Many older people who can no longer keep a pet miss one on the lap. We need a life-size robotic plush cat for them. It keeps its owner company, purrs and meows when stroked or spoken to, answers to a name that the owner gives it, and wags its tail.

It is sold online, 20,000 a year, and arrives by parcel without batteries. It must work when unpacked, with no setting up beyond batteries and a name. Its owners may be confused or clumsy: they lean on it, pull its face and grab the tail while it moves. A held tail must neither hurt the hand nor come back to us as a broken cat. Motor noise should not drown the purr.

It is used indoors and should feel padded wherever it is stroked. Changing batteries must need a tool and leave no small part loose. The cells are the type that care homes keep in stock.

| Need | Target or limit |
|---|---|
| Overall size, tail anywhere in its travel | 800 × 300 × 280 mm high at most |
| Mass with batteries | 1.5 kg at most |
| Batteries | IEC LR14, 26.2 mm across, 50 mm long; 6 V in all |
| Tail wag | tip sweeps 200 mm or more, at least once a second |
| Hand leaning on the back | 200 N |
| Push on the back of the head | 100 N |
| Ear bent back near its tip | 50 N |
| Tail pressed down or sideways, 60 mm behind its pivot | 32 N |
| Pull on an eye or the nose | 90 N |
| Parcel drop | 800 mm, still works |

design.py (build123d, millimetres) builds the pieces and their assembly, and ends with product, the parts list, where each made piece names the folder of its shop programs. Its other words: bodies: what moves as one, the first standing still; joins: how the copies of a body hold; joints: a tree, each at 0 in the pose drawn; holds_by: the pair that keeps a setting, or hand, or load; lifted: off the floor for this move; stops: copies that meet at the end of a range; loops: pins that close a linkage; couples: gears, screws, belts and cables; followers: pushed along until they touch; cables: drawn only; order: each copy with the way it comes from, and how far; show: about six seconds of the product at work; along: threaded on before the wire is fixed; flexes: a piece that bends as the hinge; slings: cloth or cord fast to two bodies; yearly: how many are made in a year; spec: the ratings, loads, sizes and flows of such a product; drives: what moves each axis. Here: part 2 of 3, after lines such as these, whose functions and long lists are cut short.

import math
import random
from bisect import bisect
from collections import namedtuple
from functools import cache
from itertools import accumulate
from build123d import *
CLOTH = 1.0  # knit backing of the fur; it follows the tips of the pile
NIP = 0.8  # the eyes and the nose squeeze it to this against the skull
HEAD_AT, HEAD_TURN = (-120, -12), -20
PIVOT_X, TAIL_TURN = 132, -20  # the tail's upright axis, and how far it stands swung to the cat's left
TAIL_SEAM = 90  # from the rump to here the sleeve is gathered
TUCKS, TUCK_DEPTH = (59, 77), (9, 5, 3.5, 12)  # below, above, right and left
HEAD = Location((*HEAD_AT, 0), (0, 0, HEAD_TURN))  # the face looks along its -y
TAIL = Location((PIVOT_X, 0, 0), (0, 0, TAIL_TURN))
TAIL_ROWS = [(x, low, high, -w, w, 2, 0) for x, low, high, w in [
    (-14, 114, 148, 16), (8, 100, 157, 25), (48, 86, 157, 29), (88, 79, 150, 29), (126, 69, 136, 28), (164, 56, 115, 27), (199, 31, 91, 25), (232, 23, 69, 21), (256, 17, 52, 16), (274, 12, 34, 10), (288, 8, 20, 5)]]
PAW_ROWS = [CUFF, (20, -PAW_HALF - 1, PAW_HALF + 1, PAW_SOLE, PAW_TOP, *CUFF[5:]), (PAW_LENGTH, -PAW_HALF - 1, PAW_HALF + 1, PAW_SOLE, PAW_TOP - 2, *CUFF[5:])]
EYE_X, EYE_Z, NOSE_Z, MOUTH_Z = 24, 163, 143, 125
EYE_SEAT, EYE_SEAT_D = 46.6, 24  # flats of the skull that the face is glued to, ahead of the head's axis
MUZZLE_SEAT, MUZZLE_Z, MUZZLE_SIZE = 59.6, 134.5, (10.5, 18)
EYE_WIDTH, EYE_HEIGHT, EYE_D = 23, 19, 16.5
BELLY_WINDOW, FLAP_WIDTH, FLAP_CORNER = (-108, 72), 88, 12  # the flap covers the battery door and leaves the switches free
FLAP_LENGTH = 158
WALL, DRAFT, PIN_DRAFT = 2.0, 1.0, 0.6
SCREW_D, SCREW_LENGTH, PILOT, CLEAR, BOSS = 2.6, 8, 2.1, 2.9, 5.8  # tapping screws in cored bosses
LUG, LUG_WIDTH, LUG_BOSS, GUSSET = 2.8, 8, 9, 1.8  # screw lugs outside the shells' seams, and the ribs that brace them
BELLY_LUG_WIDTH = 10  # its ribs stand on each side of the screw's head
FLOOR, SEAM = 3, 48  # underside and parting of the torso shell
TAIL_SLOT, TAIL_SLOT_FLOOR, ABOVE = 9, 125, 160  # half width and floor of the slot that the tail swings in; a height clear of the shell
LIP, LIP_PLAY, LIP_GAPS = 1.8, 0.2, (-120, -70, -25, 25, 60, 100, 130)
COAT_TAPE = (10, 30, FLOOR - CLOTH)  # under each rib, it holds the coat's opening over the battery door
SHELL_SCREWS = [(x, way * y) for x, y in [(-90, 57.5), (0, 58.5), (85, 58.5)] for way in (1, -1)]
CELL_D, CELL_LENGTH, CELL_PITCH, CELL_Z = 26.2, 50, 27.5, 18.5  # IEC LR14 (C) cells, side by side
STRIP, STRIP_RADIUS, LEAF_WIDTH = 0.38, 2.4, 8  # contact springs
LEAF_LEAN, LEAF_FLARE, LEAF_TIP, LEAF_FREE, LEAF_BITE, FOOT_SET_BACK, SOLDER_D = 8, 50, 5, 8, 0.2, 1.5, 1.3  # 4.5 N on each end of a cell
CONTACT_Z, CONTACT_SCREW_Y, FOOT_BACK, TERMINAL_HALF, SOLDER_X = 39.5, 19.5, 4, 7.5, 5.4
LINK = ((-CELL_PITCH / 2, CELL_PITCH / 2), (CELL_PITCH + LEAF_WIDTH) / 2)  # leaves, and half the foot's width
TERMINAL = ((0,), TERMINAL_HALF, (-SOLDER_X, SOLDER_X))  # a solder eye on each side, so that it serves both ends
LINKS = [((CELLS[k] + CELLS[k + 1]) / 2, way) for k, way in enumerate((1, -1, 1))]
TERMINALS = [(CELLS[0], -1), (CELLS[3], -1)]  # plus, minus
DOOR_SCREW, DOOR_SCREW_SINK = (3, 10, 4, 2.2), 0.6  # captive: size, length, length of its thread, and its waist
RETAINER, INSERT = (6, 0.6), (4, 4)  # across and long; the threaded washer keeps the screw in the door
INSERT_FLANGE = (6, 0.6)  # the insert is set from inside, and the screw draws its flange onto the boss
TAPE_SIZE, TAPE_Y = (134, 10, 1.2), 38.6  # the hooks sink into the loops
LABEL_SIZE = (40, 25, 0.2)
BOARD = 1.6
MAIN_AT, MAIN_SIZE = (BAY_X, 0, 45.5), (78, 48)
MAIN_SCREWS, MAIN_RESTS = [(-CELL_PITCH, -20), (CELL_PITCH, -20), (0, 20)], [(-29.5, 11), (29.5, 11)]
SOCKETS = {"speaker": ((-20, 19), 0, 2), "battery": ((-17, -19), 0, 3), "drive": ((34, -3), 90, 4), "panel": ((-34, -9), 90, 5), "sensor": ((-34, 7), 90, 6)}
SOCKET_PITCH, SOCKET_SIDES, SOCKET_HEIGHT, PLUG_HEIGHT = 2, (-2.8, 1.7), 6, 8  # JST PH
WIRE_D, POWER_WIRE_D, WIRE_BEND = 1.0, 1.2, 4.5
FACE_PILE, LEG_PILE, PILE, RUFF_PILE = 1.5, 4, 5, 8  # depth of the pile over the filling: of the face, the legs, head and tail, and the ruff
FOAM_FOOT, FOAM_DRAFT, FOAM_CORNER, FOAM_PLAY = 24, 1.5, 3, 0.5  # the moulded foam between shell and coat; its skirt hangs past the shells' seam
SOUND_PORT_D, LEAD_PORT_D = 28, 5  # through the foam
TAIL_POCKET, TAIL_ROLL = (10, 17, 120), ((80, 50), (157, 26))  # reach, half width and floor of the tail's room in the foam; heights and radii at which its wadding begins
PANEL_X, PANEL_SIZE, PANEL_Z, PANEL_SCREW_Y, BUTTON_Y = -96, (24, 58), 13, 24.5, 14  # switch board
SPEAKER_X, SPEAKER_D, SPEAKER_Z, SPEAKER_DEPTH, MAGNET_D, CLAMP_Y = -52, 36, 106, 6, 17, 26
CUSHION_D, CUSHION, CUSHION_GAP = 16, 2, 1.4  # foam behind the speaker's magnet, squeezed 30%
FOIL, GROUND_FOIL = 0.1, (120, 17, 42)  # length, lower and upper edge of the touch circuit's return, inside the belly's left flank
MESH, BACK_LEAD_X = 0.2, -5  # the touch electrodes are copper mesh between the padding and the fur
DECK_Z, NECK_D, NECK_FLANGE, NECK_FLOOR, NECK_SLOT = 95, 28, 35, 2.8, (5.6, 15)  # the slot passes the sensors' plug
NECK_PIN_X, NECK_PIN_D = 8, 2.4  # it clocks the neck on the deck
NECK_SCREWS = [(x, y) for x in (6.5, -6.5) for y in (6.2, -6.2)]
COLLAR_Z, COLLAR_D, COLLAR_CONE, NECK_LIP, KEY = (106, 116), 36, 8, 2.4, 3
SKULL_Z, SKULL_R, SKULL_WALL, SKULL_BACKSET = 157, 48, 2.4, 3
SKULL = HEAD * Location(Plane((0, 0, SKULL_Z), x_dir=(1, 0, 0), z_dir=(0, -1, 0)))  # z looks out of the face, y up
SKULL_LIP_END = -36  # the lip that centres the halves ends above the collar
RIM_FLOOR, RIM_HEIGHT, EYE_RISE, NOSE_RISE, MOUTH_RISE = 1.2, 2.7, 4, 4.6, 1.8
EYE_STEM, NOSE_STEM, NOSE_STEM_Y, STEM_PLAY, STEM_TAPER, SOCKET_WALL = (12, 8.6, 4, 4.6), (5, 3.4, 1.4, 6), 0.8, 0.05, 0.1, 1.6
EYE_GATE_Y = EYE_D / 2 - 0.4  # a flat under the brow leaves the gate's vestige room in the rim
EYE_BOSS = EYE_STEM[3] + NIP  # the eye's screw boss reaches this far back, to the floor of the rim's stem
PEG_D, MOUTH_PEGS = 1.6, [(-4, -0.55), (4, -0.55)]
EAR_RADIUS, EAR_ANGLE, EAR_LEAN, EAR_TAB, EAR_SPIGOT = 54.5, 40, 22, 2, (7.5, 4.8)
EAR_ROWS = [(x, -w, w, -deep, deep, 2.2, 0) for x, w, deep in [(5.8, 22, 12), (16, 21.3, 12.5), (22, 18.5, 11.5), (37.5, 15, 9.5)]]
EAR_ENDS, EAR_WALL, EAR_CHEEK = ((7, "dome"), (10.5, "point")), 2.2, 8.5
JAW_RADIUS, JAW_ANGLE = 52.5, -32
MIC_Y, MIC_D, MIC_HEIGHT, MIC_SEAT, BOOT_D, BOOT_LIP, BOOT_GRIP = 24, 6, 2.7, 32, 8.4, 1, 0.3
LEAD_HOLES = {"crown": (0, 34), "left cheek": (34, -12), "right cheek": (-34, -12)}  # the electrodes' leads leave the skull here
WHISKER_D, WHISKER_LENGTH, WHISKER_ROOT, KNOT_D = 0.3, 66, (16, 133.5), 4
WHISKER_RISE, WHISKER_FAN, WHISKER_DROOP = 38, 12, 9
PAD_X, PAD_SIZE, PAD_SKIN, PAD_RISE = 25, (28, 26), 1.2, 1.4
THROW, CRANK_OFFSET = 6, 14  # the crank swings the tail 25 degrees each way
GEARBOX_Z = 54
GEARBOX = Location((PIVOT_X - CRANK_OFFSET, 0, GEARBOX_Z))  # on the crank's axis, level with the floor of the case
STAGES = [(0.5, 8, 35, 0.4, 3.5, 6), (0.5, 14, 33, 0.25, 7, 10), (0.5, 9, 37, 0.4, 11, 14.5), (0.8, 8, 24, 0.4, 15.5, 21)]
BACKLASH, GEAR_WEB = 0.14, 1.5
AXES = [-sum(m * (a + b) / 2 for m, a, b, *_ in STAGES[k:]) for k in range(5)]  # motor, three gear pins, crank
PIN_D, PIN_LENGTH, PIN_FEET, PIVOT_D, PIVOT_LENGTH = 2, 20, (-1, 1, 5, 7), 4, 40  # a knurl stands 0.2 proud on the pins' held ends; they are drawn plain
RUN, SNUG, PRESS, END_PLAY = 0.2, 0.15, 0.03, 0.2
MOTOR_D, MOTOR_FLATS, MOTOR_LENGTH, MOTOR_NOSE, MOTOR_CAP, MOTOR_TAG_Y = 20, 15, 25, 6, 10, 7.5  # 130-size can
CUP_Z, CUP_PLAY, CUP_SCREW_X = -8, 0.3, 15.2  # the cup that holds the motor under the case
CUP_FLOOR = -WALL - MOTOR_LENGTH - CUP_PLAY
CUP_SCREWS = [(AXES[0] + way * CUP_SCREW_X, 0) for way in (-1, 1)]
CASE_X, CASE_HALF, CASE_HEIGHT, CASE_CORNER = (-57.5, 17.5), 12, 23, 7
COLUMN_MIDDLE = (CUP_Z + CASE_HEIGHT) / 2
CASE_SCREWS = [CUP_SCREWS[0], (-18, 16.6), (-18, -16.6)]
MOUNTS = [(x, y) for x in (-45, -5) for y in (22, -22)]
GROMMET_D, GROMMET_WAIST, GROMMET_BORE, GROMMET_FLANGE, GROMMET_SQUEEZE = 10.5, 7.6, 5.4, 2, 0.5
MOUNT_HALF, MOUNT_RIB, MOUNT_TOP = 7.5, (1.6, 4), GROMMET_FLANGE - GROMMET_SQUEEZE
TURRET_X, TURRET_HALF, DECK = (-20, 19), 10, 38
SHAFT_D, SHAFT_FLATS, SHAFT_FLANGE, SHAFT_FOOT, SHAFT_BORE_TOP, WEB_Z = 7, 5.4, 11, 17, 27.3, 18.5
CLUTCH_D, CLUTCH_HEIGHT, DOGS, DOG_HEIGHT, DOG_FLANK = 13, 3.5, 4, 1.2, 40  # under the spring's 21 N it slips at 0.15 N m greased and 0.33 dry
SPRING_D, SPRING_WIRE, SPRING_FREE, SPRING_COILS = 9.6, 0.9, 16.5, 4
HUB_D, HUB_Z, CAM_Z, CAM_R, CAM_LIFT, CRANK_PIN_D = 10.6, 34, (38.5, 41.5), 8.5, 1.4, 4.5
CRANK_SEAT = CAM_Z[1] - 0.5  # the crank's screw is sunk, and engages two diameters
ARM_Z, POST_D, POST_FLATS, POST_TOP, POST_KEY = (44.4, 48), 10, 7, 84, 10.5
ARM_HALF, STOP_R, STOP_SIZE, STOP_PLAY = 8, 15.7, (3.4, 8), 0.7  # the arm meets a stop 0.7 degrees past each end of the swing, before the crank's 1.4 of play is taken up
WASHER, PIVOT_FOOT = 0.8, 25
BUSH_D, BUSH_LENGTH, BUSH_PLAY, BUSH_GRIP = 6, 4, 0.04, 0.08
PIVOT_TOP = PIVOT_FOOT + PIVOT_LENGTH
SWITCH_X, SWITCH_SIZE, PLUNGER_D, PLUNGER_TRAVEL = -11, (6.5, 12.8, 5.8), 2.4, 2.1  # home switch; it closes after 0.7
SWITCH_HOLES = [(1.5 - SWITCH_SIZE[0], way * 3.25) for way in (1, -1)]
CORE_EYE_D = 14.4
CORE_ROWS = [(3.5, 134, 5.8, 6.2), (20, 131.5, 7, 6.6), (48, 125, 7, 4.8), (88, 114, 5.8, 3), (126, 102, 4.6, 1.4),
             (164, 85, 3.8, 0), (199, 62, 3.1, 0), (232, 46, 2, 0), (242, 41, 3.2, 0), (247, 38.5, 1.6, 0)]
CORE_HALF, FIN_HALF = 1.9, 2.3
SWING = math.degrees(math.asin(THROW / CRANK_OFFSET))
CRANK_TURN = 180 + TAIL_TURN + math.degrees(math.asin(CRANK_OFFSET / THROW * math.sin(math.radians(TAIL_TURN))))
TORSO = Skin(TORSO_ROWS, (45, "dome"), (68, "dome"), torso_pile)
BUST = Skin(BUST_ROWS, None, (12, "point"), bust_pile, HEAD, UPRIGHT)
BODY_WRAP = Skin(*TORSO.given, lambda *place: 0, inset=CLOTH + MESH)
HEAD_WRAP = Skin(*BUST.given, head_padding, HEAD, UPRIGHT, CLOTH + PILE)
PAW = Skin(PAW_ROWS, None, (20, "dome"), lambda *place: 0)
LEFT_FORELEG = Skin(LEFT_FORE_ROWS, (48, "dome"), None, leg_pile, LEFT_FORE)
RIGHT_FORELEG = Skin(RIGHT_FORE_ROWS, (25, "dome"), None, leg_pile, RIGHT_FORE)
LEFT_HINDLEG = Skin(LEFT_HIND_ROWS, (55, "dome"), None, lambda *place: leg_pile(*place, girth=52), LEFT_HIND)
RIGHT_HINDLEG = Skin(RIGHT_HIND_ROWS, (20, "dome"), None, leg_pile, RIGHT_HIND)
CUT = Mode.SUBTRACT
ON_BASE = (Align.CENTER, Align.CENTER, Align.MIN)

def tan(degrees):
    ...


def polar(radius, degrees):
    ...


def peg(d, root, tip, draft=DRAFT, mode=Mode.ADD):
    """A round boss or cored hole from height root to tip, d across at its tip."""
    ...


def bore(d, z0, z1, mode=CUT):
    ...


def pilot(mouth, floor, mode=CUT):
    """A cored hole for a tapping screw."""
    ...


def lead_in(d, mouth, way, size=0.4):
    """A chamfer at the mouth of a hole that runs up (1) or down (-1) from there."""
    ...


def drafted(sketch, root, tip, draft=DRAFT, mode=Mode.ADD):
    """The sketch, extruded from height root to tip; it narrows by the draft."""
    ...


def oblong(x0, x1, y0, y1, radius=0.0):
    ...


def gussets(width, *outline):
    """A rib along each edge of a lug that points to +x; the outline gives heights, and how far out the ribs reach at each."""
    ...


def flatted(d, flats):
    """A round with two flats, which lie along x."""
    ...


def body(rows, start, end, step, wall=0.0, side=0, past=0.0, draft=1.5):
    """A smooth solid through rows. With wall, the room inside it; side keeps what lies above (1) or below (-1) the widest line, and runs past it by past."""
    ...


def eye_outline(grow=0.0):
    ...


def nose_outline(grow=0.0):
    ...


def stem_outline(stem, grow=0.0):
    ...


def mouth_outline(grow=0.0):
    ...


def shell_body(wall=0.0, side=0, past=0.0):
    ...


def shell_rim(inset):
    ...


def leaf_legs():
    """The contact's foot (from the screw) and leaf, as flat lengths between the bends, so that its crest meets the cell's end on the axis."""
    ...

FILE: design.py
def contact(leaves, half, eyes=()):
    """A contact with its screw at the origin and its foot on z = 0; the leaves hang down on the +y side."""
    foot, leaf = leaf_legs()
    with BuildPart() as strip:
        with BuildSketch():
            add(oblong(-half, half, -FOOT_BACK, foot - FOOT_SET_BACK))
            Circle(CLEAR / 2, mode=CUT)
            for x in eyes:
                with Locations((x, 0)):
                    Circle(SOLDER_D / 2, mode=CUT)
        extrude(amount=STRIP)
        for x in leaves:
            with BuildSketch(Plane.YZ.offset(x)):
                with BuildLine():
                    flat = Line((foot - 2, STRIP / 2), (foot, STRIP / 2))
                    knee = JernArc(flat @ 1, flat % 1, STRIP_RADIUS + STRIP / 2, -90 - LEAF_LEAN)
                    arm = PolarLine(knee @ 1, leaf, direction=knee % 1)
                    crest = JernArc(arm @ 1, arm % 1, STRIP_RADIUS + STRIP / 2, LEAF_FLARE)
                    PolarLine(crest @ 1, LEAF_TIP, direction=crest % 1)
                trace(line_width=STRIP)
            extrude(amount=LEAF_WIDTH / 2, both=True)
    return strip.part


def make_link_contact():
    return contact(*LINK)


def make_terminal_contact():
    return contact(*TERMINAL)


def board(size, holes):
    with BuildPart() as laminate:
        with BuildSketch():
            RectangleRounded(*size, 2)
            with Locations(holes):
                Circle(CLEAR / 2, mode=CUT)
        extrude(amount=BOARD)
    return laminate.part


def make_main_board():
    return board(MAIN_SIZE, MAIN_SCREWS)


def make_switch_board():
    return board(PANEL_SIZE, [(0, way * PANEL_SCREW_Y) for way in (1, -1)])


def make_speaker_clamp():
    """Its seat is at z = 0; a ring holds the cushion and centres the speaker's magnet."""
    with BuildPart() as clamp:
        with BuildSketch(mode=Mode.PRIVATE) as outline:
            SlotCenterToCenter(2 * CLAMP_Y, 9, rotation=90)
            Circle(MAGNET_D / 2 + 2.5)
        drafted(outline.sketch, 0, -WALL, 0)
        peg(MAGNET_D + 3.2, 0, CUSHION_GAP + 1.5)
        peg(MAGNET_D + 0.2, CUSHION_GAP + 2, 0, 3, CUT)
        with Locations([(0, way * CLAMP_Y) for way in (1, -1)]):
            bore(CLEAR, -WALL, 0)
    return clamp.part


def make_ground_foil():
    length, low, high = GROUND_FOIL
    patch = shell_body(WALL, -1, LIP + 0.7).faces().sort_by(SortBy.AREA)[-1] & Solid.extrude(Plane.XZ * oblong(-length / 2, length / 2, low, high, 4), (0, -100, 0))
    with BuildPart() as foil:
        extrude(patch.face(), FOIL, dir=(0, 1, 0))
    return foil.part


def make_belly_flap():
    with BuildPart() as flap:
        with BuildSketch():
            RectangleRounded(FLAP_LENGTH, FLAP_WIDTH, FLAP_CORNER)
        extrude(amount=CLOTH)
    return flap.part


# ---------------------------------------------------------------- the head
def make_neck():
    """A cup that is screwed to the back shell; the skull's collar closes in its groove."""
    low, high, r, slope = COLLAR_Z[0] - DECK_Z - 0.1, COLLAR_Z[1] - DECK_Z + 0.1, NECK_D / 2, tan(COLLAR_CONE) * (NECK_FLANGE - NECK_D) / 2
    with BuildPart() as neck:
        with BuildSketch(Plane.XZ):
            Polygon((0, 0), (r - 0.3, 0), (r, low - NECK_LIP), (NECK_FLANGE / 2, low - NECK_LIP), (NECK_FLANGE / 2, low - slope), (r, low), (r, high), (NECK_FLANGE / 2, high + slope),
                    (NECK_FLANGE / 2, high + NECK_LIP), (r - 1.8, high + NECK_LIP), (r - 2.2, NECK_FLOOR), (0, NECK_FLOOR), align=None)
        revolve()
        with Locations([(way * (r + 0.7), 0, (low + high) / 2) for way in (1, -1)]):
            Box(3, KEY, high - low + 1.5)
        drafted(oblong(-NECK_SLOT[0] / 2, NECK_SLOT[0] / 2, -NECK_SLOT[1] / 2, NECK_SLOT[1] / 2, 1.5), NECK_FLOOR + 0.5, -0.5, 2, CUT)
        with Locations(NECK_SCREWS):
            bore(CLEAR, 0, NECK_FLOOR)
        with Locations((NECK_PIN_X, 0)):
            bore(NECK_PIN_D + RUN, 0, NECK_FLOOR)
    return neck.part


def about_neck(*profile, mode):
    """A profile of (radius, height in the head), turned about the neck's axis in the skull's frame."""
    add(Solid.revolve(Face(Wire.make_polygon([(r, z - SKULL_Z) for r, z in profile])), 360, Axis.Y).rotate(Axis.Y, 90), mode=mode)


def ear_place(way):
    """An ear's eyelet on the skull; x runs toward its tip."""
    x, y = polar(EAR_RADIUS, EAR_ANGLE)
    return Location((way * x, y), 90 - way * EAR_LEAN)


def skull_lugs():
    x, y = polar(JAW_RADIUS, JAW_ANGLE)
    return [ear_place(way) for way in (1, -1)] + [Location((way * x, y), 90 - way * (90 - JAW_ANGLE)) for way in (1, -1)]


def muzzle(root, tip, inset, mode=Mode.ADD):
    grow = (tip - root) * tan(3)
    add(Solid.make_loft([Wire.make_ellipse(*(a - inset + more for a in MUZZLE_SIZE[::-1]), Plane((0, MUZZLE_Z - SKULL_Z, z), x_dir=(0, 1, 0), z_dir=(0, 0, 1))) for z, more in ((root, grow), (tip, 0))]), mode=mode)


def face_sockets():
    """Places on the skull, each with its stem and the height of its seat."""
    return [((way * EYE_X, EYE_Z - SKULL_Z), EYE_STEM, EYE_SEAT) for way in (1, -1)] + [((0, NOSE_Z + NOSE_STEM_Y - SKULL_Z), NOSE_STEM, MUZZLE_SEAT)]


def stem_body(stem, *levels, mode=Mode.ADD):
    """A stem or its socket, through levels of (growth, height)."""
    add(Solid.make_loft([stem_outline(stem, grow).outer_wire().translate((0, 0, z)) for grow, z in levels], ruled=True), mode=mode)


def skull_lip(play):
    """The outline of the front half's lip, and with play, of its rebate in the back half."""
    return Face(Wire.make_circle(SKULL_R - SKULL_WALL / 2 - LIP_PLAY + play)) & oblong(-SKULL_R, SKULL_R, SKULL_LIP_END - play, SKULL_R)


@cache
def skull_form(front):
    """A half of the skull as a solid, on z = 0; the back half is turned over to fit."""
    low, r = COLLAR_Z[0], NECK_D / 2
    with BuildPart() as form:
        with Locations((0, 0, -SKULL_BACKSET)):
            Sphere(SKULL_R, rotation=(0, 0, -90))
        about_neck((0, low - r * tan(2)), (COLLAR_D / 2, low + (COLLAR_D / 2 - r) * tan(2)), (COLLAR_D / 2, low + 14), (0, low + 14), mode=Mode.ADD)
        split(bisect_by=Plane.XY)
        with Locations(skull_lugs()):
            drafted(oblong(-14, 5, -LUG_WIDTH / 2, LUG_WIDTH / 2, 3), 0, LUG, 2)
        if front:
            with Locations(skull_lugs()[:2]):
                drafted(oblong(-EAR_SPIGOT[0] / 2, EAR_SPIGOT[0] / 2, -EAR_SPIGOT[1] / 2, EAR_SPIGOT[1] / 2, 2), LUG, LUG + EAR_TAB - 0.1, 2)
            with Locations(skull_lugs()):
                bore(CLEAR, -1, 6)
            drafted(skull_lip(0), 0, -LIP, 0)
            muzzle(12, MUZZLE_SEAT, 0)
            for at, stem, seat in face_sockets():
                with Locations(at):
                    if stem is EYE_STEM:
                        peg(EYE_SEAT_D, 18, seat, 3)
                        bore(BOSS, seat - stem[3] - SOCKET_WALL - 0.5, seat)  # for the head of the eye's screw
                    stem_body(stem, (0.6, seat + 0.2), (STEM_PLAY, seat - 0.4), (STEM_PLAY - STEM_TAPER, seat - stem[3]), mode=CUT)
            with Locations([(x, MOUTH_Z - SKULL_Z + y) for x, y in MOUTH_PEGS]):
                bore(PEG_D + RUN, MUZZLE_SEAT - WALL - 0.5, MUZZLE_SEAT + 1)
            with Locations((0, MIC_Y), *LEAD_HOLES.values()):
                bore(2.4, 22, SKULL_R)
        else:
            with Locations(skull_lugs()):
                gussets(LUG_WIDTH, (1, 1), (LUG_BOSS - 0.5, 0.6), (17, -16))
                peg(BOSS, 1, LUG_BOSS)
                pilot(-0.1, LUG_BOSS - 1.5)
    return form.part


@cache
def skull_room(front):
    low, high, r = *COLLAR_Z, NECK_D / 2 + 0.1
    with BuildPart() as room:
        with Locations((0, 0, -SKULL_BACKSET)):
            Sphere(SKULL_R - SKULL_WALL, rotation=(0, 0, -90))
        about_neck((0, high - r * tan(COLLAR_CONE)), (30, high + (30 - r) * tan(COLLAR_CONE)), (30, low - 10), (0, low - 10), mode=CUT)
        about_neck((0, low - 10), (r, low - 10), (r, high + 3), (0, high + 3), mode=Mode.ADD)
        with Locations((0, (low + high) / 2 - SKULL_Z, -LIP - 0.5)):  # notches for the neck's keys
            Box(NECK_D + 4.8, high - low + 3, KEY / 2 + LIP + 0.6, align=ON_BASE)
        split(bisect_by=Plane.XY.offset(-LIP - 0.5))
        if not front:
            drafted(skull_lip(LIP_PLAY), -1, LIP + 0.2, 0)
        else:
            muzzle(8, MUZZLE_SEAT - WALL, WALL)
            for at, stem, seat in face_sockets():
                with Locations(at):
                    if stem is EYE_STEM:
                        peg(EYE_SEAT_D - 2 * WALL, 16, seat - WALL, 3)
                    stem_body(stem, (SOCKET_WALL, seat - WALL / 2), (SOCKET_WALL - STEM_TAPER, seat - stem[3] - SOCKET_WALL), mode=CUT)
            with Locations((0, MIC_Y)):
                peg(BOOT_D + 3, SKULL_R, MIC_SEAT - 4.5, mode=CUT)
                peg(BOOT_D - BOOT_GRIP, MIC_SEAT - 5, MIC_SEAT, 0)
                peg(5, MIC_SEAT - 1, MIC_SEAT + 2.5)
    return room.part


def skull_half(front):
    with BuildPart() as half:
        add(skull_form(front))
        add(skull_room(front), mode=CUT)
    return half.part


def make_skull_front():
    return skull_half(True)


def make_skull_back():
    return skull_half(False)


@cache
def ear_form():
    """Its eyelet is at the origin, its rim on z = 0 and its back toward +z."""
    with BuildPart() as form:
        add(body(EAR_ROWS, *EAR_ENDS, 2.6, side=1))
        drafted(oblong(-5.6, 11, -4.6, 4.6, 3), 0, EAR_TAB, 2)
        for way in (1, -1):  # cheeks that straddle the skull's lugs
            drafted(oblong(-4, 12, *sorted((way * (LUG_WIDTH / 2 + 0.15), way * (LUG_WIDTH / 2 + 3.2))), 1.3), 0, EAR_CHEEK)
        drafted(oblong(-EAR_SPIGOT[0] / 2 - 0.1, EAR_SPIGOT[0] / 2 + 0.1, -EAR_SPIGOT[1] / 2 - 0.1, EAR_SPIGOT[1] / 2 + 0.1, 2.1), -1, EAR_TAB + 1, 0, CUT)
    return form.part


@cache
def ear_room():
    return body(EAR_ROWS, *EAR_ENDS, 2.6, EAR_WALL, 1, 1)


def make_ear():
    with BuildPart() as ear:
        add(ear_form())
        add(ear_room(), mode=CUT)
    return ear.part


def make_eye_rim():
    """Its back, at z = 0, clamps the cloth on the skull's seat when its hollow stem is cemented home in the socket."""
    with BuildPart() as rim:
        with BuildSketch():
            add(eye_outline())
        with BuildSketch(Plane.XY.offset(RIM_HEIGHT)):
            add(eye_outline(-0.15))
        loft()
        stem_body(EYE_STEM, (0, 0), (-STEM_TAPER, -EYE_BOSS))
        peg(EYE_D + RUN, RIM_HEIGHT + 1, RIM_FLOOR, 0.6, CUT)
        stem_body(EYE_STEM, (-RIM_FLOOR, RIM_FLOOR + 0.5), (-RIM_FLOOR - STEM_TAPER, RIM_FLOOR - EYE_BOSS), mode=CUT)
        bore(CLEAR, -EYE_BOSS, 0)
    return rim.part


def make_eye():
    """A dome with a screw boss behind it."""
    skirt, r = RIM_HEIGHT - RIM_FLOOR, EYE_D / 2
    with BuildPart() as eye:
        with BuildSketch(Plane.XZ):
            with BuildLine():
                Polyline((r - 0.1, skirt), (r, 0), (r - 1.6, 0), (r - 1.8, skirt - 0.6))
                RadiusArc((r - 1.8, skirt - 0.6), (BOSS / 2, skirt + EYE_RISE - 2.4), -9)
                Polyline((BOSS / 2, skirt + EYE_RISE - 2.4), (BOSS / 2 - 0.15, -EYE_BOSS), (PILOT / 2, -EYE_BOSS), (PILOT / 2 - 0.1, skirt + EYE_RISE - 2), (0, skirt + EYE_RISE - 2), (0, skirt + EYE_RISE))
                TangentArc((0, skirt + EYE_RISE), (r - 0.1, skirt), tangent=(1, 0))
            make_face()
        revolve()
        split(bisect_by=Plane.ZX.offset(EYE_GATE_Y), keep=Keep.BOTTOM)
    return eye.part


def make_nose():
    """Its back clamps the cloth on the muzzle; its flat stem sets it upright."""
    with BuildPart() as nose:
        for z, grow in ((0, 0), (NOSE_RISE - 2.5, -0.15)):
            with BuildSketch(Plane.XY.offset(z)):
                add(nose_outline(grow))
        loft()
        for z, grow in ((NOSE_RISE - 2.5, -0.15), (NOSE_RISE - 1.2, -0.7), (NOSE_RISE - 0.4, -1.7), (NOSE_RISE, -3)):
            with BuildSketch(Plane.XY.offset(z)):
                add(nose_outline(grow))
        loft()
        with Locations([(way * 3, -0.2, NOSE_RISE + 0.2) for way in (1, -1)]):  # nostrils
            Sphere(1.5, mode=CUT)
        with Locations((0, NOSE_STEM_Y)):
            stem_body(NOSE_STEM, (0, 0), (-STEM_TAPER, -NIP - NOSE_STEM[3]))
    return nose.part


def make_mouth():
    with BuildPart() as mouth:
        drafted(mouth_outline(), 0, MOUTH_RISE)
        with Locations(MOUTH_PEGS):
            peg(PEG_D, 0, -WALL - 0.5, 0)
    return mouth.part


def make_whiskers():
    """Three filaments in one knot, which is glued to the back of the cloth at z = 0."""
    with BuildPart() as tuft:
        peg(KNOT_D, 0, -1.5, 0)
        for k in (-1, 0, 1):
            with Locations(Pos(-0.6, 0.8 * k, -0.5) * Rot(0, 0, k * WHISKER_FAN) * Rot(0, 90 - WHISKER_RISE, 0)):
                Cylinder(WHISKER_D / 2, WHISKER_LENGTH, align=ON_BASE)
    return tuft.part


def whisker_place(way):
    s = BUST.station(WHISKER_ROOT[1])
    angle = min((math.pi / 2 + way * k / 500 for k in range(250)), key=lambda a: abs(abs(BUST.point(s, a).Y) - WHISKER_ROOT[0]))
    root = BUST.inner(s, angle)
    normal = (BUST.point(s, angle) - root).normalized()
    along = Vector(-tan(WHISKER_DROOP), -way, 0)
    return BUST.frame.location * Location(Plane(root, x_dir=along - normal * along.dot(normal), z_dir=normal))


def make_paw_pad():
    """Glued under the paw at z = 0: one large cushion and four toes."""
    with BuildPart() as pad:
        drafted(oblong(-PAD_SIZE[0] / 2, PAD_SIZE[0] / 2, -PAD_SIZE[1] / 2, PAD_SIZE[1] / 2, 11), 0, -PAD_SKIN, 3)
        for spot, d in (((-5, 0), 14), *((polar(9.3, a), 5.6) for a in (-62, -21, 21, 62))):
            ball = (d * d / 4 + PAD_RISE ** 2) / (2 * PAD_RISE)
            with BuildPart(mode=Mode.PRIVATE) as cushion:
                with Locations((*spot, ball - PAD_SKIN - PAD_RISE)):
                    Sphere(ball)
                split(bisect_by=Plane.XY.offset(-PAD_SKIN), keep=Keep.BOTTOM)
            add(cushion.part)
    return pad.part


# ---------------------------------------------------------------- the tail drive
def teeth(module, count, shift):
    """Involute teeth of 20 degrees, one of them on +x."""
    pitch = module * count / 2
    base, root = pitch * math.cos(math.radians(20)), pitch + (shift - 1.25) * module
    tip = pitch + module * (1 + shift - 0.15 * (count < 12))

    def half_angle(r):
        rolled = math.acos(min(base / r, 1))
        return math.degrees((math.pi / 2 + 2 * shift * tan(20) - BACKLASH) / count + tan(20) - math.radians(20) - math.tan(rolled) + rolled)

    low = max(base, root)
    edges = []
    for k in range(count):
        def flank(r, way):
            return polar(r, 360 * k / count + way * half_angle(r))
        for way in (1, -1):
            edges.append(Edge.make_three_point_arc(*(flank(r, way) for r in (low, (low + tip) / 2, tip))))
            if low > root:
                edges.append(Edge.make_line(flank(root, way), flank(low, way)))
        edges.append(Edge.make_line(flank(tip, -1), flank(tip, 1)))
        edges.append(Edge.make_line(flank(root, 1), polar(root, 360 * (k + 1) / count - half_angle(root))))
    return Face(Wire(edges))


def wheel(stage):
    """A wheel shows a gap to the pinion on its -x side."""
    module, _, count, shift, z0, z1 = STAGES[stage]
    drafted(teeth(module, count, -shift).rotate(Axis.Z, 180 + 180 / count), z0, z1, 0)


def cluster_ends(stage):
    return STAGES[stage][4] - 0.3, STAGES[stage + 1][5] + 0.5


def cluster(stage):
    """A wheel, and above it the pinion of the next stage."""
    module, count, _, shift, _, _ = STAGES[stage + 1]
    (low, high), web = cluster_ends(stage), STAGES[stage][5] - GEAR_WEB
    with BuildPart() as gear:
        wheel(stage)
        drafted(teeth(module, count, shift), STAGES[stage][5], high, 0)
        peg(STAGES[stage][0] * (STAGES[stage][2] - 9), low, web, 3, CUT)
        peg(4.2, web, low, PIN_DRAFT)
        bore(PIN_D + RUN, low, high)
    return gear.part


def make_first_gear():
    return cluster(0)


def make_second_gear():
    return cluster(1)


def make_third_gear():
    return cluster(2)


def dogs(z, inner, outer, play, mode):
    """Radial ramps on z, over which the clutch slips."""
    half = 0.3 + play + DOG_HEIGHT / tan(DOG_FLANK)
    ramp = Face(Wire.make_polygon([(0, -half, 0), (0, half, 0), (0, 0.3 + play, DOG_HEIGHT + play), (0, -0.3 - play, DOG_HEIGHT + play)]))
    with PolarLocations(inner, DOGS, 180 / DOGS):
        add(Pos(0, 0, z) * Solid.extrude(ramp, (outer - inner, 0, 0)), mode=mode)


def make_output_gear():
    """It runs loose on the crank shaft, and drives it through the clutch."""
    z0, z1 = STAGES[3][4:]
    with BuildPart() as gear:
        wheel(3)
        peg(CLUTCH_D, z0 - 1, WEB_Z, 2, CUT)
        dogs(z1, SHAFT_D / 2 + 0.2, CLUTCH_D / 2, 0, Mode.ADD)
        bore(SHAFT_D + RUN, z0, z1 + DOG_HEIGHT)
    return gear.part


def make_clutch():
    z = STAGES[3][5]
    with BuildPart() as clutch:
        peg(CLUTCH_D, z, z + CLUTCH_HEIGHT)
        dogs(z, SHAFT_FLATS / 2 - 0.7, CLUTCH_D / 2 + 1, 0.04, CUT)
        drafted(flatted(SHAFT_D + RUN, SHAFT_FLATS + RUN), z - 1, z + CLUTCH_HEIGHT + 1, 0, CUT)
    return clutch.part


def make_crank_shaft():
    z = STAGES[3][5]
    with BuildPart() as shaft:
        peg(SHAFT_FLANGE, SHAFT_FOOT, WEB_Z)
        peg(SHAFT_D, WEB_Z, z - 0.1, PIN_DRAFT)
        for height, less in ((z - 0.1, 0), (CAM_Z[0], 2 * (CAM_Z[0] - z) * tan(PIN_DRAFT))):
            with BuildSketch(Plane.XY.offset(height)):
                add(flatted(SHAFT_D - less, SHAFT_FLATS - less))
        loft(ruled=True)
        bore(PIN_D + RUN, SHAFT_FOOT, SHAFT_BORE_TOP)
        lead_in(PIN_D + RUN, SHAFT_FOOT, 1)
        pilot(CAM_Z[0], SHAFT_BORE_TOP)
    return shaft.part


def make_clutch_spring():
    with BuildPart() as spring:
        peg(SPRING_D, 0, HUB_Z - STAGES[3][5] - CLUTCH_HEIGHT, 0)
        bore(SPRING_D - 2 * SPRING_WIRE, 0, HUB_Z)
    return spring.part


def make_crank():
    """Its pin is on +x. The cam's lobe, on the same side, presses the home switch when the tail is straight."""
    shrink = (HUB_Z - STAGES[3][5]) * tan(PIN_DRAFT)
    with BuildPart() as crank:
        with BuildSketch(mode=Mode.PRIVATE) as cam:
            with BuildLine():
                ThreePointArc(polar(CAM_R, 40), (-CAM_R, 0), polar(CAM_R, -40))
                ThreePointArc(polar(CAM_R, -40), (CAM_R + CAM_LIFT, 0), polar(CAM_R, 40))
            make_face()
        drafted(cam.sketch, *CAM_Z, 0)
        peg(HUB_D - 0.1, CAM_Z[0], HUB_Z, PIN_DRAFT)
        with Locations((THROW, 0)):
            peg(CRANK_PIN_D - 0.1, CAM_Z[1], ARM_Z[1] - 0.4, PIN_DRAFT)
            peg(CRANK_PIN_D - 0.2, CAM_Z[1], CAM_Z[1] + 0.7, 45)
            peg(2, ARM_Z[1], CAM_Z[1], PIN_DRAFT, CUT)
        drafted(flatted(SHAFT_D - 2 * shrink + SNUG, SHAFT_FLATS - 2 * shrink + SNUG), HUB_Z, CAM_Z[0], PIN_DRAFT, CUT)
        bore(CLEAR, HUB_Z, CAM_Z[1])
        bore(5.3, CRANK_SEAT, CAM_Z[1] + 1)
    return crank.part


def make_tail_lever():
    """The slotted arm points to -x; the post rises through the back shell to the tail. It runs on the pivot pin in a bush, and in the narrow top of its bore."""
    near, far = CRANK_OFFSET - THROW - 0.3, CRANK_OFFSET + THROW + 0.3
    with BuildPart() as lever:
        drafted(oblong(-far - 5.4, ARM_HALF - 1, -ARM_HALF, ARM_HALF, ARM_HALF - 1), *ARM_Z)
        half = (CRANK_PIN_D + RUN) / 2
        drafted(oblong(-far - half - 0.1, -near + half + 0.1, -half - 0.05, half + 0.05, half - 0.1), ARM_Z[1] + 0.5, ARM_Z[0] - 0.5, PIN_DRAFT, CUT)
        peg(POST_D - 0.5, ARM_Z[1], POST_TOP - POST_KEY, PIN_DRAFT)
        drafted(flatted(POST_D - 0.6, POST_FLATS), POST_TOP - POST_KEY, POST_TOP, PIN_DRAFT)
        peg(PIVOT_D + SNUG, ARM_Z[0], PIVOT_TOP + 0.5, PIN_DRAFT, CUT)
        bore(BUSH_D - BUSH_GRIP, ARM_Z[0], ARM_Z[0] + BUSH_LENGTH)
        lead_in(BUSH_D, ARM_Z[0], 1, 0.3)
        pilot(POST_TOP, PIVOT_TOP)
    return lever.part


def make_tail_core():
    """A nylon blade, stiff against the tail's weight and springy to the side beyond its finned root, with a keyed eye and a round tip."""
    top = GEARBOX_Z + POST_TOP
    with BuildPart() as core:
        for rows in (CORE_ROWS[:-2], CORE_ROWS[-3:]):  # the evenly tapered blade, and its tip
            for x, z, half, _ in rows:
                with BuildSketch(Plane((x, 0, z), x_dir=(0, 1, 0), z_dir=(1, 0, 0))):
                    Ellipse(CORE_HALF if half > CORE_HALF else half - 0.4, half)
            loft()
        for x, z, _, fin in CORE_ROWS:
            if fin:
                with BuildSketch(Plane((x, 0, z), x_dir=(0, 1, 0), z_dir=(1, 0, 0))):
                    Ellipse(fin, min(FIN_HALF, fin / 2))
        loft()
        peg(CORE_EYE_D, CORE_ROWS[0][1], top + WALL + 0.2)
        peg(CORE_EYE_D, CORE_ROWS[0][1], top - POST_KEY + 0.3)
        drafted(flatted(POST_D - 0.6 + SNUG, POST_FLATS + SNUG), top - POST_KEY, top, PIN_DRAFT, CUT)
        bore(CLEAR, top, top + WALL + 1)
    return core.part


def motor_seat(grow):
    return flatted(MOTOR_D + 2 * grow, MOTOR_FLATS + 2 * grow).rotate(Axis.Z, 90).translate((AXES[0], 0))


def case_outline(grow):
    return oblong(CASE_X[0] - grow, CASE_X[1] + grow, -CASE_HALF - grow, CASE_HALF + grow, CASE_CORNER + grow)


def make_gearbox_case():
    """The motor's nose is centred in its floor, from below."""
    with BuildPart() as case:
        drafted(case_outline(WALL + 0.2), -WALL, CASE_HEIGHT, PIN_DRAFT)
        for x, y in MOUNTS:
            drafted(oblong(x - MOUNT_HALF, x + MOUNT_HALF, *sorted((math.copysign(7, y), y + math.copysign(6.5, y))), 3), -WALL, 0, 2)
            for way in (1, -1):
                edge = x + way * (MOUNT_HALF - 0.2)
                drafted(oblong(*sorted((edge, edge - way * MOUNT_RIB[0])), *sorted((math.copysign(10, y), y + math.copysign(3, y)))), 0, MOUNT_RIB[1])
        with Locations(CASE_SCREWS):
            peg(BOSS, -WALL, CASE_HEIGHT, PIN_DRAFT)
        with Locations(CUP_SCREWS):
            peg(BOSS, -WALL, CUP_Z)
        drafted(case_outline(0.26), CASE_HEIGHT + 1, 0, PIN_DRAFT, CUT)
        with Locations((AXES[0], 0)):
            bore(MOTOR_NOSE + SNUG, -WALL, 0)
            lead_in(MOTOR_NOSE + SNUG, -WALL, 1, 0.3)
        with Locations(CASE_SCREWS[1:]):
            pilot(CASE_HEIGHT, CASE_HEIGHT - 8)
            peg(2.4, -WALL, CASE_HEIGHT - 9.5, PIN_DRAFT, CUT)
        with Locations(CUP_SCREWS[0]):  # one column takes a screw from each end
            pilot(CASE_HEIGHT, COLUMN_MIDDLE)
            pilot(CUP_Z, COLUMN_MIDDLE)
        with Locations(CUP_SCREWS[1]):
            pilot(CUP_Z, -1.2)
        with Locations(MOUNTS):
            bore(GROMMET_WAIST, -WALL, 0)
        peg(7, 0, STAGES[2][4] - 1.2)
        for x, d, top, foot in zip(AXES[1:], (4, 4, 4, 5.2), (*(cluster_ends(k)[0] - END_PLAY for k in range(3)), SHAFT_FOOT - 0.05), PIN_FEET):
            with Locations((x, 0)):
                peg(d, 0, top, PIN_DRAFT)
                bore(PIN_D - PRESS, foot, top)
                if foot > WALL:
                    peg(PIN_D, -WALL, foot - 1.5, PIN_DRAFT, CUT)
    return case.part


def make_motor_cup():
    """It keys the motor by its flats and holds it up; the motor is changed with the gearbox shut."""
    with BuildPart() as cup:
        drafted(oblong(CUP_SCREWS[0][0] - 4.5, CUP_SCREWS[1][0] + 4.5, -4.5, 4.5, 4), CUP_Z, CUP_Z - WALL, 2)
        drafted(motor_seat(WALL + 0.35), CUP_Z, CUP_FLOOR - WALL, PIN_DRAFT)
        drafted(motor_seat(0.35), CUP_Z + 1, CUP_FLOOR, PIN_DRAFT, CUT)
        with Locations((AXES[0], 0)):
            bore(MOTOR_CAP + RUN, CUP_FLOOR - WALL, CUP_FLOOR)
            with Locations([(0, way * MOTOR_TAG_Y) for way in (1, -1)]):
                bore(3, CUP_FLOOR - WALL, CUP_FLOOR)
        with Locations(CUP_SCREWS):
            bore(CLEAR, CUP_Z - WALL, CUP_Z)
    return cup.part

def make_gearbox_lid():
    """A turret over the clutch carries the crank's bearing, the tail's pivot, its two end stops and the home switch."""
    top, roof = CASE_HEIGHT + WALL, DECK - WALL
    with BuildPart() as lid:
        drafted(case_outline(WALL - 0.06), CASE_HEIGHT, top, 2)
        with Locations(CASE_SCREWS):
            peg(BOSS + 0.6, CASE_HEIGHT, top, 2)
            bore(CLEAR, CASE_HEIGHT, top)
        drafted(oblong(*TURRET_X, -TURRET_HALF, TURRET_HALF, 6), top - 0.5, DECK)
        for way in (1, -1):
            with Locations(Location((CRANK_OFFSET, 0), -way * (SWING + STOP_PLAY))):
                face = ARM_HALF - (ARM_Z[0] - CASE_HEIGHT) * tan(PIN_DRAFT)
                for near, tip in ((face, ARM_Z[1]), (1, DECK - 0.5)):  # the stop, and the web that ties it to the turret
                    drafted(oblong(-STOP_R - STOP_SIZE[0] / 2, STOP_SIZE[0] / 2 - STOP_R, *sorted((way * near, way * (face + STOP_SIZE[1])))), CASE_HEIGHT, tip, PIN_DRAFT)
        drafted(oblong(TURRET_X[0] + WALL, TURRET_X[1] - WALL, WALL - TURRET_HALF, TURRET_HALF - WALL, 4), CASE_HEIGHT - 0.5, roof, mode=CUT)
        for x in (CASE_X[0] + 12, CASE_X[1] - 10):  # tongues that locate it in the case
            for way in (1, -1):
                drafted(oblong(x - 3, x + 3, *sorted((way * (CASE_HALF + 0.1), way * (CASE_HALF - 1.3)))), CASE_HEIGHT, CASE_HEIGHT - 1.5, 8)
        with Locations([(0, way * (TURRET_HALF - 0.6)) for way in (1, -1)]):  # pips that keep the output gear down
            peg(2.4, CASE_HEIGHT, STAGES[3][5] + 0.3)
        for stage in range(3):
            with Locations((AXES[stage + 1], 0)):
                ceiling, mouth = roof if AXES[stage + 1] > TURRET_X[0] else CASE_HEIGHT, cluster_ends(stage)[1] + END_PLAY
                tip = PIN_FEET[stage] + PIN_LENGTH + END_PLAY
                peg(4.4, ceiling, mouth, PIN_DRAFT)
                peg(PIN_D + 0.1, mouth, tip, PIN_DRAFT, CUT)
                lead_in(PIN_D + 0.1, mouth, 1)
                peg(PIN_D, ceiling + WALL, tip + 1.4, PIN_DRAFT, CUT)
        peg(HUB_D + 3, roof, HUB_Z)
        bore(HUB_D + RUN, HUB_Z, DECK)
        lead_in(HUB_D + RUN, DECK, -1)
        with Locations((CRANK_OFFSET, 0)):
            peg(7.2, DECK, ARM_Z[0] - WASHER)
            peg(8, roof, PIVOT_FOOT - 1.5)
            with Locations((0, 0, PIVOT_FOOT)):  # it is moulded round the pivot pin
                add(make_pivot_pin(), mode=CUT)
        with Locations([(SWITCH_X + x, y) for x, y in SWITCH_HOLES]):
            peg(5, roof, DECK - 6)
            peg(1.5, DECK, DECK - 4.9, PIN_DRAFT, CUT)
    return lid.part


# ---------------------------------------------------------------- bought parts
def pan_screw(d, length, head, height, point, flange=0.0):
    """The head bears on z = 0."""
    with BuildPart() as screw:
        with BuildSketch(Plane.XZ):
            rim = [(flange / 2, 0), (flange / 2, 0.7), (head / 2, 0.7)] if flange else [(head / 2, 0)]
            Polygon((0, -length), (d / 2 - 0.5 * point, -length), (d / 2, point - length), (d / 2, 0), *rim, (head / 2, 0.55 * height), (head / 3, height), (0, height), align=None)
        revolve()
        for turn in (0, 90):
            with Locations((0, 0, height)):
                Box(0.55 * head, 0.6, 1.2 * height, rotation=(0, 0, turn), mode=CUT)
    return screw.part


def make_screw():
    return pan_screw(SCREW_D, SCREW_LENGTH, 4.9, 2.16, 2.08)


def make_short_screw():
    return pan_screw(SCREW_D, 6, 4.9, 2.16, 2.08)


def make_flange_screw():
    return pan_screw(SCREW_D, 10, 4.9, 2.4, 2.08, 8)


def make_switch_screw():
    return pan_screw(2, 10, 3.8, 1.66, 1.6)


def make_door_screw():
    d, length, thread, waist = DOOR_SCREW
    with BuildPart() as screw:
        add(pan_screw(d, length, 5.6, 2.4, 0.36))
        bore(d + 1, thread - length, 0)
        peg(waist, thread - length, 0, 0)
    return screw.part


def threaded_ring(d, length):
    with BuildPart() as ring:
        peg(d, -length, 0, 0)
        bore(DOOR_SCREW[0], -length, 0)
    return ring.part


def make_retaining_washer():
    return threaded_ring(*RETAINER)


def make_insert():
    """Its flange bears on z = 0."""
    with BuildPart() as insert:
        add(threaded_ring(*INSERT))
        peg(INSERT_FLANGE[0], 0, INSERT_FLANGE[1], 0)
        bore(DOOR_SCREW[0], 0, INSERT_FLANGE[1])
    return insert.part


def dowel(d, length):
    with BuildPart() as pin:
        Cylinder(d / 2, length, align=ON_BASE)
        chamfer(pin.edges().filter_by(GeomType.CIRCLE), 0.3)
    return pin.part


def make_gear_pin():
    return dowel(PIN_D, PIN_LENGTH)


def make_pivot_pin():
    return dowel(PIVOT_D, PIVOT_LENGTH)


def make_washer():
    with BuildPart() as washer:
        peg(9, 0, WASHER, 0)
        bore(4.3, 0, WASHER)
    return washer.part


def make_pivot_bush():
    with BuildPart() as bush:
        add(dowel(BUSH_D, BUSH_LENGTH))
        bore(PIVOT_D + BUSH_PLAY, 0, BUSH_LENGTH)
    return bush.part


def make_grommet():
    with BuildPart() as grommet:
        peg(GROMMET_D, -WALL - GROMMET_FLANGE, GROMMET_FLANGE, 0)
        fillet(grommet.edges().filter_by(GeomType.CIRCLE), 0.8)
        bore(GROMMET_D + 1, -WALL, 0)
        peg(GROMMET_WAIST, -WALL, 0, 0)
        bore(GROMMET_BORE, -WALL - GROMMET_FLANGE, GROMMET_FLANGE)
    return grommet.part


def make_motor():
    with BuildPart() as can:
        drafted(flatted(MOTOR_D, MOTOR_FLATS).rotate(Axis.Z, 90), -MOTOR_LENGTH, 0, 0)
        peg(MOTOR_CAP, -MOTOR_LENGTH - 2, -MOTOR_LENGTH, 0)
        peg(MOTOR_NOSE, 0, 1.6, 0)
        with Locations([(0, way * MOTOR_TAG_Y, -MOTOR_LENGTH - 4) for way in (1, -1)]):
            Box(2, 0.4, 4, align=ON_BASE)
        bore(13.4, -22.2, -2.8)
        bore(PIN_D + 0.06, -MOTOR_LENGTH - 1, 1.6)
    return can.part


def make_motor_rotor():
    with BuildPart() as rotor:
        peg(PIN_D, -MOTOR_LENGTH - 0.9, 9.5, 0)
        peg(12.8, -22, -3, 0)
    return rotor.part


def make_motor_pinion():
    module, count, _, shift, z0, z1 = STAGES[0]
    with BuildPart() as pinion:
        drafted(teeth(module, count, shift), z0 - 1, z1 + 1.5, 0)
        bore(PIN_D - 0.02, z0 - 1, z1 + 1.5)
    return pinion.part


def make_home_switch():
    """Lies on its side; its face is at x = 0."""
    deep, wide, high = SWITCH_SIZE
    with BuildPart() as switch:
        drafted(oblong(-deep, 0, -wide / 2, wide / 2), 0, high, 0)
        with Locations([(-deep - 1.5, way * 5, high / 2) for way in (1, -1)]):
            Box(3, 0.5, 1.2)
        with Locations(SWITCH_HOLES):
            bore(2.1, 0, high)
        with Locations((-2, 0, high / 2 - 0.8)):
            Cylinder(PLUNGER_D / 2 + 0.05, 4, rotation=(0, 90, 0), mode=CUT)
    return switch.part


def make_switch_plunger():
    """Along z, its round nose at the origin."""
    with BuildPart() as plunger:
        peg(PLUNGER_D, -4.4, 0, 0)
        fillet(plunger.edges().sort_by(Axis.Z)[-1], PLUNGER_D / 2 - 0.1)
    return plunger.part


def make_cell():
    """Its plus pip points to +z."""
    with BuildPart() as cell:
        peg(CELL_D, -CELL_LENGTH / 2, CELL_LENGTH / 2 - 1.5, 0)
        fillet(cell.edges().filter_by(GeomType.CIRCLE), 0.8)
        peg(7, CELL_LENGTH / 2 - 1.5, CELL_LENGTH / 2, 0)
    return cell.part


def make_speaker():
    """Its rim is at z = 0."""
    r = SPEAKER_D / 2
    with BuildPart() as speaker:
        with BuildSketch(Plane.XZ):
            Polygon((0, -SPEAKER_DEPTH), (MAGNET_D / 2, -SPEAKER_DEPTH), (MAGNET_D / 2, -3.5), (r, -2.4), (r, 0), (r - 2, 0), (7, -1.8), (0, -0.8), align=None)
        revolve()
        with Locations((-13, 0, -3.7)):
            Box(4, 9, 1.2, align=ON_BASE)
    return speaker.part


def make_speaker_cushion():
    with BuildPart() as cushion:
        peg(CUSHION_D, 0, CUSHION, 0)
    return cushion.part


def make_microphone():
    with BuildPart() as capsule:
        peg(MIC_D, -BOOT_LIP - MIC_HEIGHT, -BOOT_LIP, 0)
    return capsule.part


def make_microphone_boot():
    with BuildPart() as boot:
        peg(BOOT_D, -BOOT_LIP - MIC_HEIGHT - 0.5, 0, 0)
        bore(MIC_D - BOOT_GRIP / 2, -BOOT_LIP - MIC_HEIGHT - 0.5, -BOOT_LIP)
        bore(3, -BOOT_LIP, 0)
    return boot.part


def make_tape():
    with BuildPart() as tape:
        Box(*TAPE_SIZE, align=ON_BASE)
    return tape.part


def make_coat_tape():
    with BuildPart() as tape:
        Box(*COAT_TAPE, align=ON_BASE)
    return tape.part


def make_care_label():
    with BuildPart() as label:
        Box(*LABEL_SIZE, align=ON_BASE)
    return label.part


def plug_outline(ways, inset=0.0):
    half = SOCKET_PITCH * (ways - 1) / 2 + 1.95 - inset
    return oblong(-half, half, SOCKET_SIDES[0] + inset, SOCKET_SIDES[1] - inset)


def plug_body(ways, grip, mode):
    """What goes into the socket, with the rib that keys it."""
    drafted(plug_outline(ways, 0.5 - grip), 1.15, SOCKET_HEIGHT, 0, mode)
    drafted(oblong(-0.5, 0.5, 0, SOCKET_SIDES[1]), 2.5, SOCKET_HEIGHT, 0, mode)


def socket(ways):
    with BuildPart() as header:
        drafted(plug_outline(ways), 0, SOCKET_HEIGHT, 0)
        plug_body(ways, 0, CUT)
    return header.part


def plug(ways):
    with BuildPart() as housing:
        drafted(plug_outline(ways), SOCKET_HEIGHT, PLUG_HEIGHT, 0)
        plug_body(ways, PRESS, Mode.ADD)
        with GridLocations(SOCKET_PITCH, 0, ways, 1):
            bore(1.4, SOCKET_HEIGHT, PLUG_HEIGHT)
    return housing.part


def make_speaker_socket():
    return socket(SOCKETS["speaker"][2])


def make_speaker_plug():
    return plug(SOCKETS["speaker"][2])


def make_battery_socket():
    return socket(SOCKETS["battery"][2])


def make_battery_plug():
    return plug(SOCKETS["battery"][2])


def make_drive_socket():
    return socket(SOCKETS["drive"][2])


def make_drive_plug():
    return plug(SOCKETS["drive"][2])


def make_panel_socket():
    return socket(SOCKETS["panel"][2])


def make_panel_plug():
    return plug(SOCKETS["panel"][2])


def make_sensor_socket():
    return socket(SOCKETS["sensor"][2])


def make_sensor_plug():
    return plug(SOCKETS["sensor"][2])


# ---------------------------------------------------------------- filling, foam, wadding and touch electrodes
@cache
def fullness(skin):
    """A furred body without its locks, in the product's frame."""
    return skin.frame.location * body(*skin.given, 11, -CLOTH, draft=0)


def largest(part):
    return part.solids().sort_by(SortBy.VOLUME)[-1]


def leg_filling(leg, *hosts):
    """One charge fills a leg and its paw."""
    rows, start, _ = leg.given
    rows = [(x, y0 + LEG_PILE, y1 - LEG_PILE, z0 + LEG_PILE / 2, z1 - LEG_PILE, *rest) for x, y0, y1, z0, z1, *rest in rows]
    with BuildPart() as fibre:
        add(leg.place * body(rows[:-1] + PAW_ROWS, start, PAW.given[2], 8, CLOTH, draft=0))
        for host in hosts:
            add(fullness(host), mode=CUT)
    return largest(fibre.part)


def make_left_foreleg_filling():
    return leg_filling(LEFT_FORELEG, TORSO, BUST)


def make_right_foreleg_filling():
    return leg_filling(RIGHT_FORELEG, TORSO, BUST)


def make_left_hind_leg_filling():
    return leg_filling(LEFT_HINDLEG, TORSO)


def make_right_hind_leg_filling():
    return leg_filling(RIGHT_HINDLEG, TORSO, LEFT_HINDLEG)


def make_tail_filling():
    """A roll of bonded wadding on the core, which sheds no fibre. The sleeve's cross seam squeezes it; its slimmer root carries the tucks, and swings clear of the rump."""
    under = CLOTH + PILE
    brush = TAIL_ROWS[:4] + [(x, low + under, high - under, right + under, left - under, *rest) for x, low, high, right, left, *rest in TAIL_ROWS[4:-1]]
    below, above, _, side = TUCK_DEPTH
    slim = [(x, low + below, high - above, right + side, left - side, *rest) for x, low, high, right, left, *rest in TAIL_ROWS[1:5]]
    (low, wide), (high, narrow) = TAIL_ROLL
    with BuildPart() as roll:
        add(Plane.XZ.location * body(brush, None, (12, "dome"), 11, draft=0))
        split(bisect_by=Plane.YZ.offset(TAIL_SEAM - 3))
        add(Plane.XZ.location * body(slim, None, None, 11, CLOTH, draft=0))
        with Locations((0, 0, low)):
            Cone(wide, narrow, high - low, align=ON_BASE, mode=CUT)
        add(make_tail_core(), mode=CUT)
    return largest(roll.part)


@cache
def body_foam_form():
    """The foam as a solid, with a hole each for the neck, the speaker's sound and the back electrode's lead, and the pocket that the tail swings in."""
    reach, half, floor = TAIL_POCKET
    top = ABOVE + 10
    with BuildPart() as form:
        add(BODY_WRAP.solid((48, 40)))
        split(bisect_by=Plane.XY.offset(FOAM_FOOT))
        for place, d, tip in ((HEAD_AT, COLLAR_D, 68), ((SPEAKER_X, 0), SOUND_PORT_D, SPEAKER_Z), ((BACK_LEAD_X, 0), LEAD_PORT_D, SPEAKER_Z)):
            with Locations(place):
                peg(d, top, tip, FOAM_DRAFT, CUT)
        grow = (top - floor) * tan(FOAM_DRAFT)
        drafted(oblong(PIVOT_X - reach - grow, PIVOT_X + 60, -half - grow, half + grow, reach), top, floor, FOAM_DRAFT, CUT)
    return form.part


@cache
def body_foam_room():
    """The back shell's room in the foam; below it the skirt flares, and is notched for the screw lugs."""
    flare = (SEAM - FOAM_FOOT) * tan(FOAM_DRAFT)
    height = SEAM + LUG_BOSS + FOAM_CORNER + 1 - FOAM_FOOT
    with BuildPart() as room:
        add(shell_body(side=1))
        add(Solid.make_loft([shell_rim(-out).outer_wire().translate((0, 0, z)) for out, z in ((FOAM_PLAY + flare, FOAM_FOOT - 1), (FOAM_PLAY, SEAM + 1))], ruled=True))
        with BuildSketch(Plane.XZ) as notches:
            with Locations([(x, FOAM_FOOT - 1) for x, _ in SHELL_SCREWS[::2]]):
                Trapezoid(BELLY_LUG_WIDTH + 2 * (FOAM_PLAY + flare), height + 1, 90 - FOAM_DRAFT, align=(Align.CENTER, Align.MIN))
            fillet(notches.vertices().group_by(Axis.Y)[-1], FOAM_CORNER)
        extrude(amount=70, both=True)
    return room.part


def make_body_foam():
    """Soft polyurethane foam that fills the coat over chest, back, flanks and rump."""
    with BuildPart() as foam:
        add(body_foam_form())
        add(body_foam_room(), mode=CUT)
    return foam.part


def make_port_filling():
    """Open-celled foam that fills the speaker's port, level with the foam round it, and lets the sound through."""
    with BuildPart() as filling:
        with Locations((SPEAKER_X, 0)):
            peg(SOUND_PORT_D, ABOVE + 10, SPEAKER_Z, FOAM_DRAFT)
        add(BODY_WRAP.solid((48, 40)), mode=Mode.INTERSECT)
        add(shell_body(side=1), mode=CUT)
    return filling.part


def make_head_wadding():
    """It fills cheeks, crown, nape and ruff round the skull and the neck."""
    with BuildPart() as skull:
        for way, mode in ((1, Mode.ADD), (-1, Mode.INTERSECT)):
            with Locations((0, 0, way * SKULL_BACKSET)):
                Sphere(SKULL_R, mode=mode)
        muzzle(12, MUZZLE_SEAT + 5, -1)
        with Locations([at for at, _, _ in face_sockets()[:2]]):
            peg(EYE_SEAT_D + 2, 18, MUZZLE_SEAT, 0)
        with Locations(skull_lugs()):
            drafted(oblong(-14, 9, -LUG_WIDTH, LUG_WIDTH, 3), -LUG_BOSS - 5, LUG_BOSS, 0)
    with BuildPart() as wrap:
        add(HEAD_WRAP.solid((70, 64)))
        add(fullness(TORSO), mode=CUT)
        add([SKULL * skull.part, *(place * FLIP * ear_form() for place in EARS)], mode=CUT)
        with Locations(HEAD):
            bore(COLLAR_D + 1, SEAM, SKULL_Z)
    return largest(wrap.part)


# An electrode: the padding that it lies on, where it begins and ends along that, its angle round it, and how far it reaches to each side
ELECTRODES = {"crown": (HEAD_WRAP, 188, 212, 90, 26), "left cheek": (HEAD_WRAP, 126, 172, 156, 20), "right cheek": (HEAD_WRAP, 126, 172, 24, 20), "back": (BODY_WRAP, -30, 105, 90, 24)}


def on_electrode(name, along=0.5, across=0.0):
    wrap, start, end, angle, reach = ELECTRODES[name]
    return wrap.frame.from_local_coords(wrap.point(wrap.station(start + (end - start) * along), math.radians(angle + reach * across)))


def electrode(name):
    patch = Face.make_surface_from_array_of_points([[on_electrode(name, i / 12, j / 6 - 1) for j in range(13)] for i in range(13)])
    outward = (on_electrode(name, 1) - on_electrode(name, 0)).cross(on_electrode(name, 0.5, -1) - on_electrode(name, 0.5, 1))
    with BuildPart() as mesh:
        extrude(patch, MESH, dir=outward.normalized())
    return mesh.part


def make_crown_electrode():
    return electrode("crown")


def make_left_cheek_electrode():
    return electrode("left cheek")


def make_right_cheek_electrode():
    return electrode("right cheek")


def make_back_electrode():
    return electrode("back")


# ---------------------------------------------------------------- places
FLIP = Rot(180, 0, 0)
BOARD_TOP = Pos(MAIN_AT) * Pos(0, 0, BOARD)
PANEL = Pos(PANEL_X, 0, PANEL_Z + BOARD) * FLIP
TRAIN = [GEARBOX * Location((x, 0), CRANK_TURN * math.prod(-b / a for _, a, b, *_ in STAGES[k:])) for k, x in enumerate(AXES)]  # each shaft, turned into mesh
CRANK = TRAIN[4]
MOTOR = GEARBOX * Pos(AXES[0], 0, -WALL)
HOME_SWITCH = GEARBOX * Pos(SWITCH_X, 0, DECK)
SPEAKER = Pos(SPEAKER_X, 0, SPEAKER_Z)
CLAMP = SPEAKER * Pos(0, 0, -SPEAKER_DEPTH - CUSHION_GAP)
MIC = SKULL * Pos(0, MIC_Y, MIC_SEAT)
SKULL_BALL = SKULL * Pos(0, 0, -SKULL_BACKSET)
EYES = [SKULL * Pos(way * EYE_X, EYE_Z - SKULL_Z, EYE_SEAT + NIP) for way in (1, -1)]
EARS = [SKULL * ear_place(way) * Pos(0, 0, LUG + EAR_TAB) for way in (1, -1)]
NOSE, MOUTH = SKULL * Pos(0, NOSE_Z - SKULL_Z, MUZZLE_SEAT + NIP), SKULL * Pos(0, MOUTH_Z - SKULL_Z, MUZZLE_SEAT)
CONTACTS = [Location((x, way * CONTACT_SCREW_Y, CONTACT_Z), 90 - way * 90) for x, way in LINKS + TERMINALS]
PLUGS = {name: BOARD_TOP * Location(at, turn) for name, (at, turn, _) in SOCKETS.items()}
SCREWS = {
    "shell": [Pos(x, y, SEAM - LUG) * FLIP for x, y in SHELL_SCREWS],
    "main board": [BOARD_TOP * Pos(x, y) for x, y in MAIN_SCREWS],
    "switch board": [Pos(PANEL_X, way * PANEL_SCREW_Y, PANEL_Z + BOARD) for way in (1, -1)],
    "speaker": [CLAMP * Pos(0, way * CLAMP_Y, -WALL) * FLIP for way in (1, -1)],
    "motor": [GEARBOX * Pos(x, y, CUP_Z - WALL) * FLIP for x, y in CUP_SCREWS],
    "gearbox": [GEARBOX * Pos(x, y, CASE_HEIGHT + WALL) for x, y in CASE_SCREWS],
    "crank": [CRANK * Pos(0, 0, CRANK_SEAT)],
    "tail": [TAIL * Pos(0, 0, GEARBOX_Z + POST_TOP + WALL + 0.2)],
    "neck": [HEAD * Pos(x, y, DECK_Z + NECK_FLOOR) for x, y in NECK_SCREWS],
    "eye": [place * Pos(0, 0, -EYE_BOSS) * FLIP for place in EYES],
    "jaw": [SKULL * lug * Pos(0, 0, LUG) for lug in skull_lugs()[2:]],
}
FLANGE_SCREWS = {"mount": [GEARBOX * Pos(x, y, MOUNT_TOP) for x, y in MOUNTS], "ear": EARS}


def copies(name, count):
    return [f"{name}-{k + 1}" for k in range(count)]


def numbered(name, groups):
    """The names of each group's copies."""
    names = iter(copies(name, sum(map(len, groups.values()))))
    return {use: [next(names) for _ in places] for use, places in groups.items()}


def point(place, *offset):
    return [round(v, 3) for v in (place * Pos(*offset)).position]


# ---------------------------------------------------------------- leads
def lead(colour, corners, d=WIRE_D):
    """Straight runs, rounded at each corner."""
    corners = [Vector(*c) for c in corners]
    ways = [(b - a).normalized() for a, b in zip(corners, corners[1:])]
    through = [(corners[0], ways[0])]
    for corner, a, b in zip(corners[1:], ways, ways[1:]):
        back = WIRE_BEND * tan(a.get_angle(b) / 2)
        through += [(corner - a * back, a), (corner + b * back, b)]
    through.append((corners[-1], ways[-1]))
    return {"d": d, "finish": f"{colour} plastic", "through": [["frame", [round(v, 3) for v in at], [round(v, 3) for v in way]] for at, way in through]}
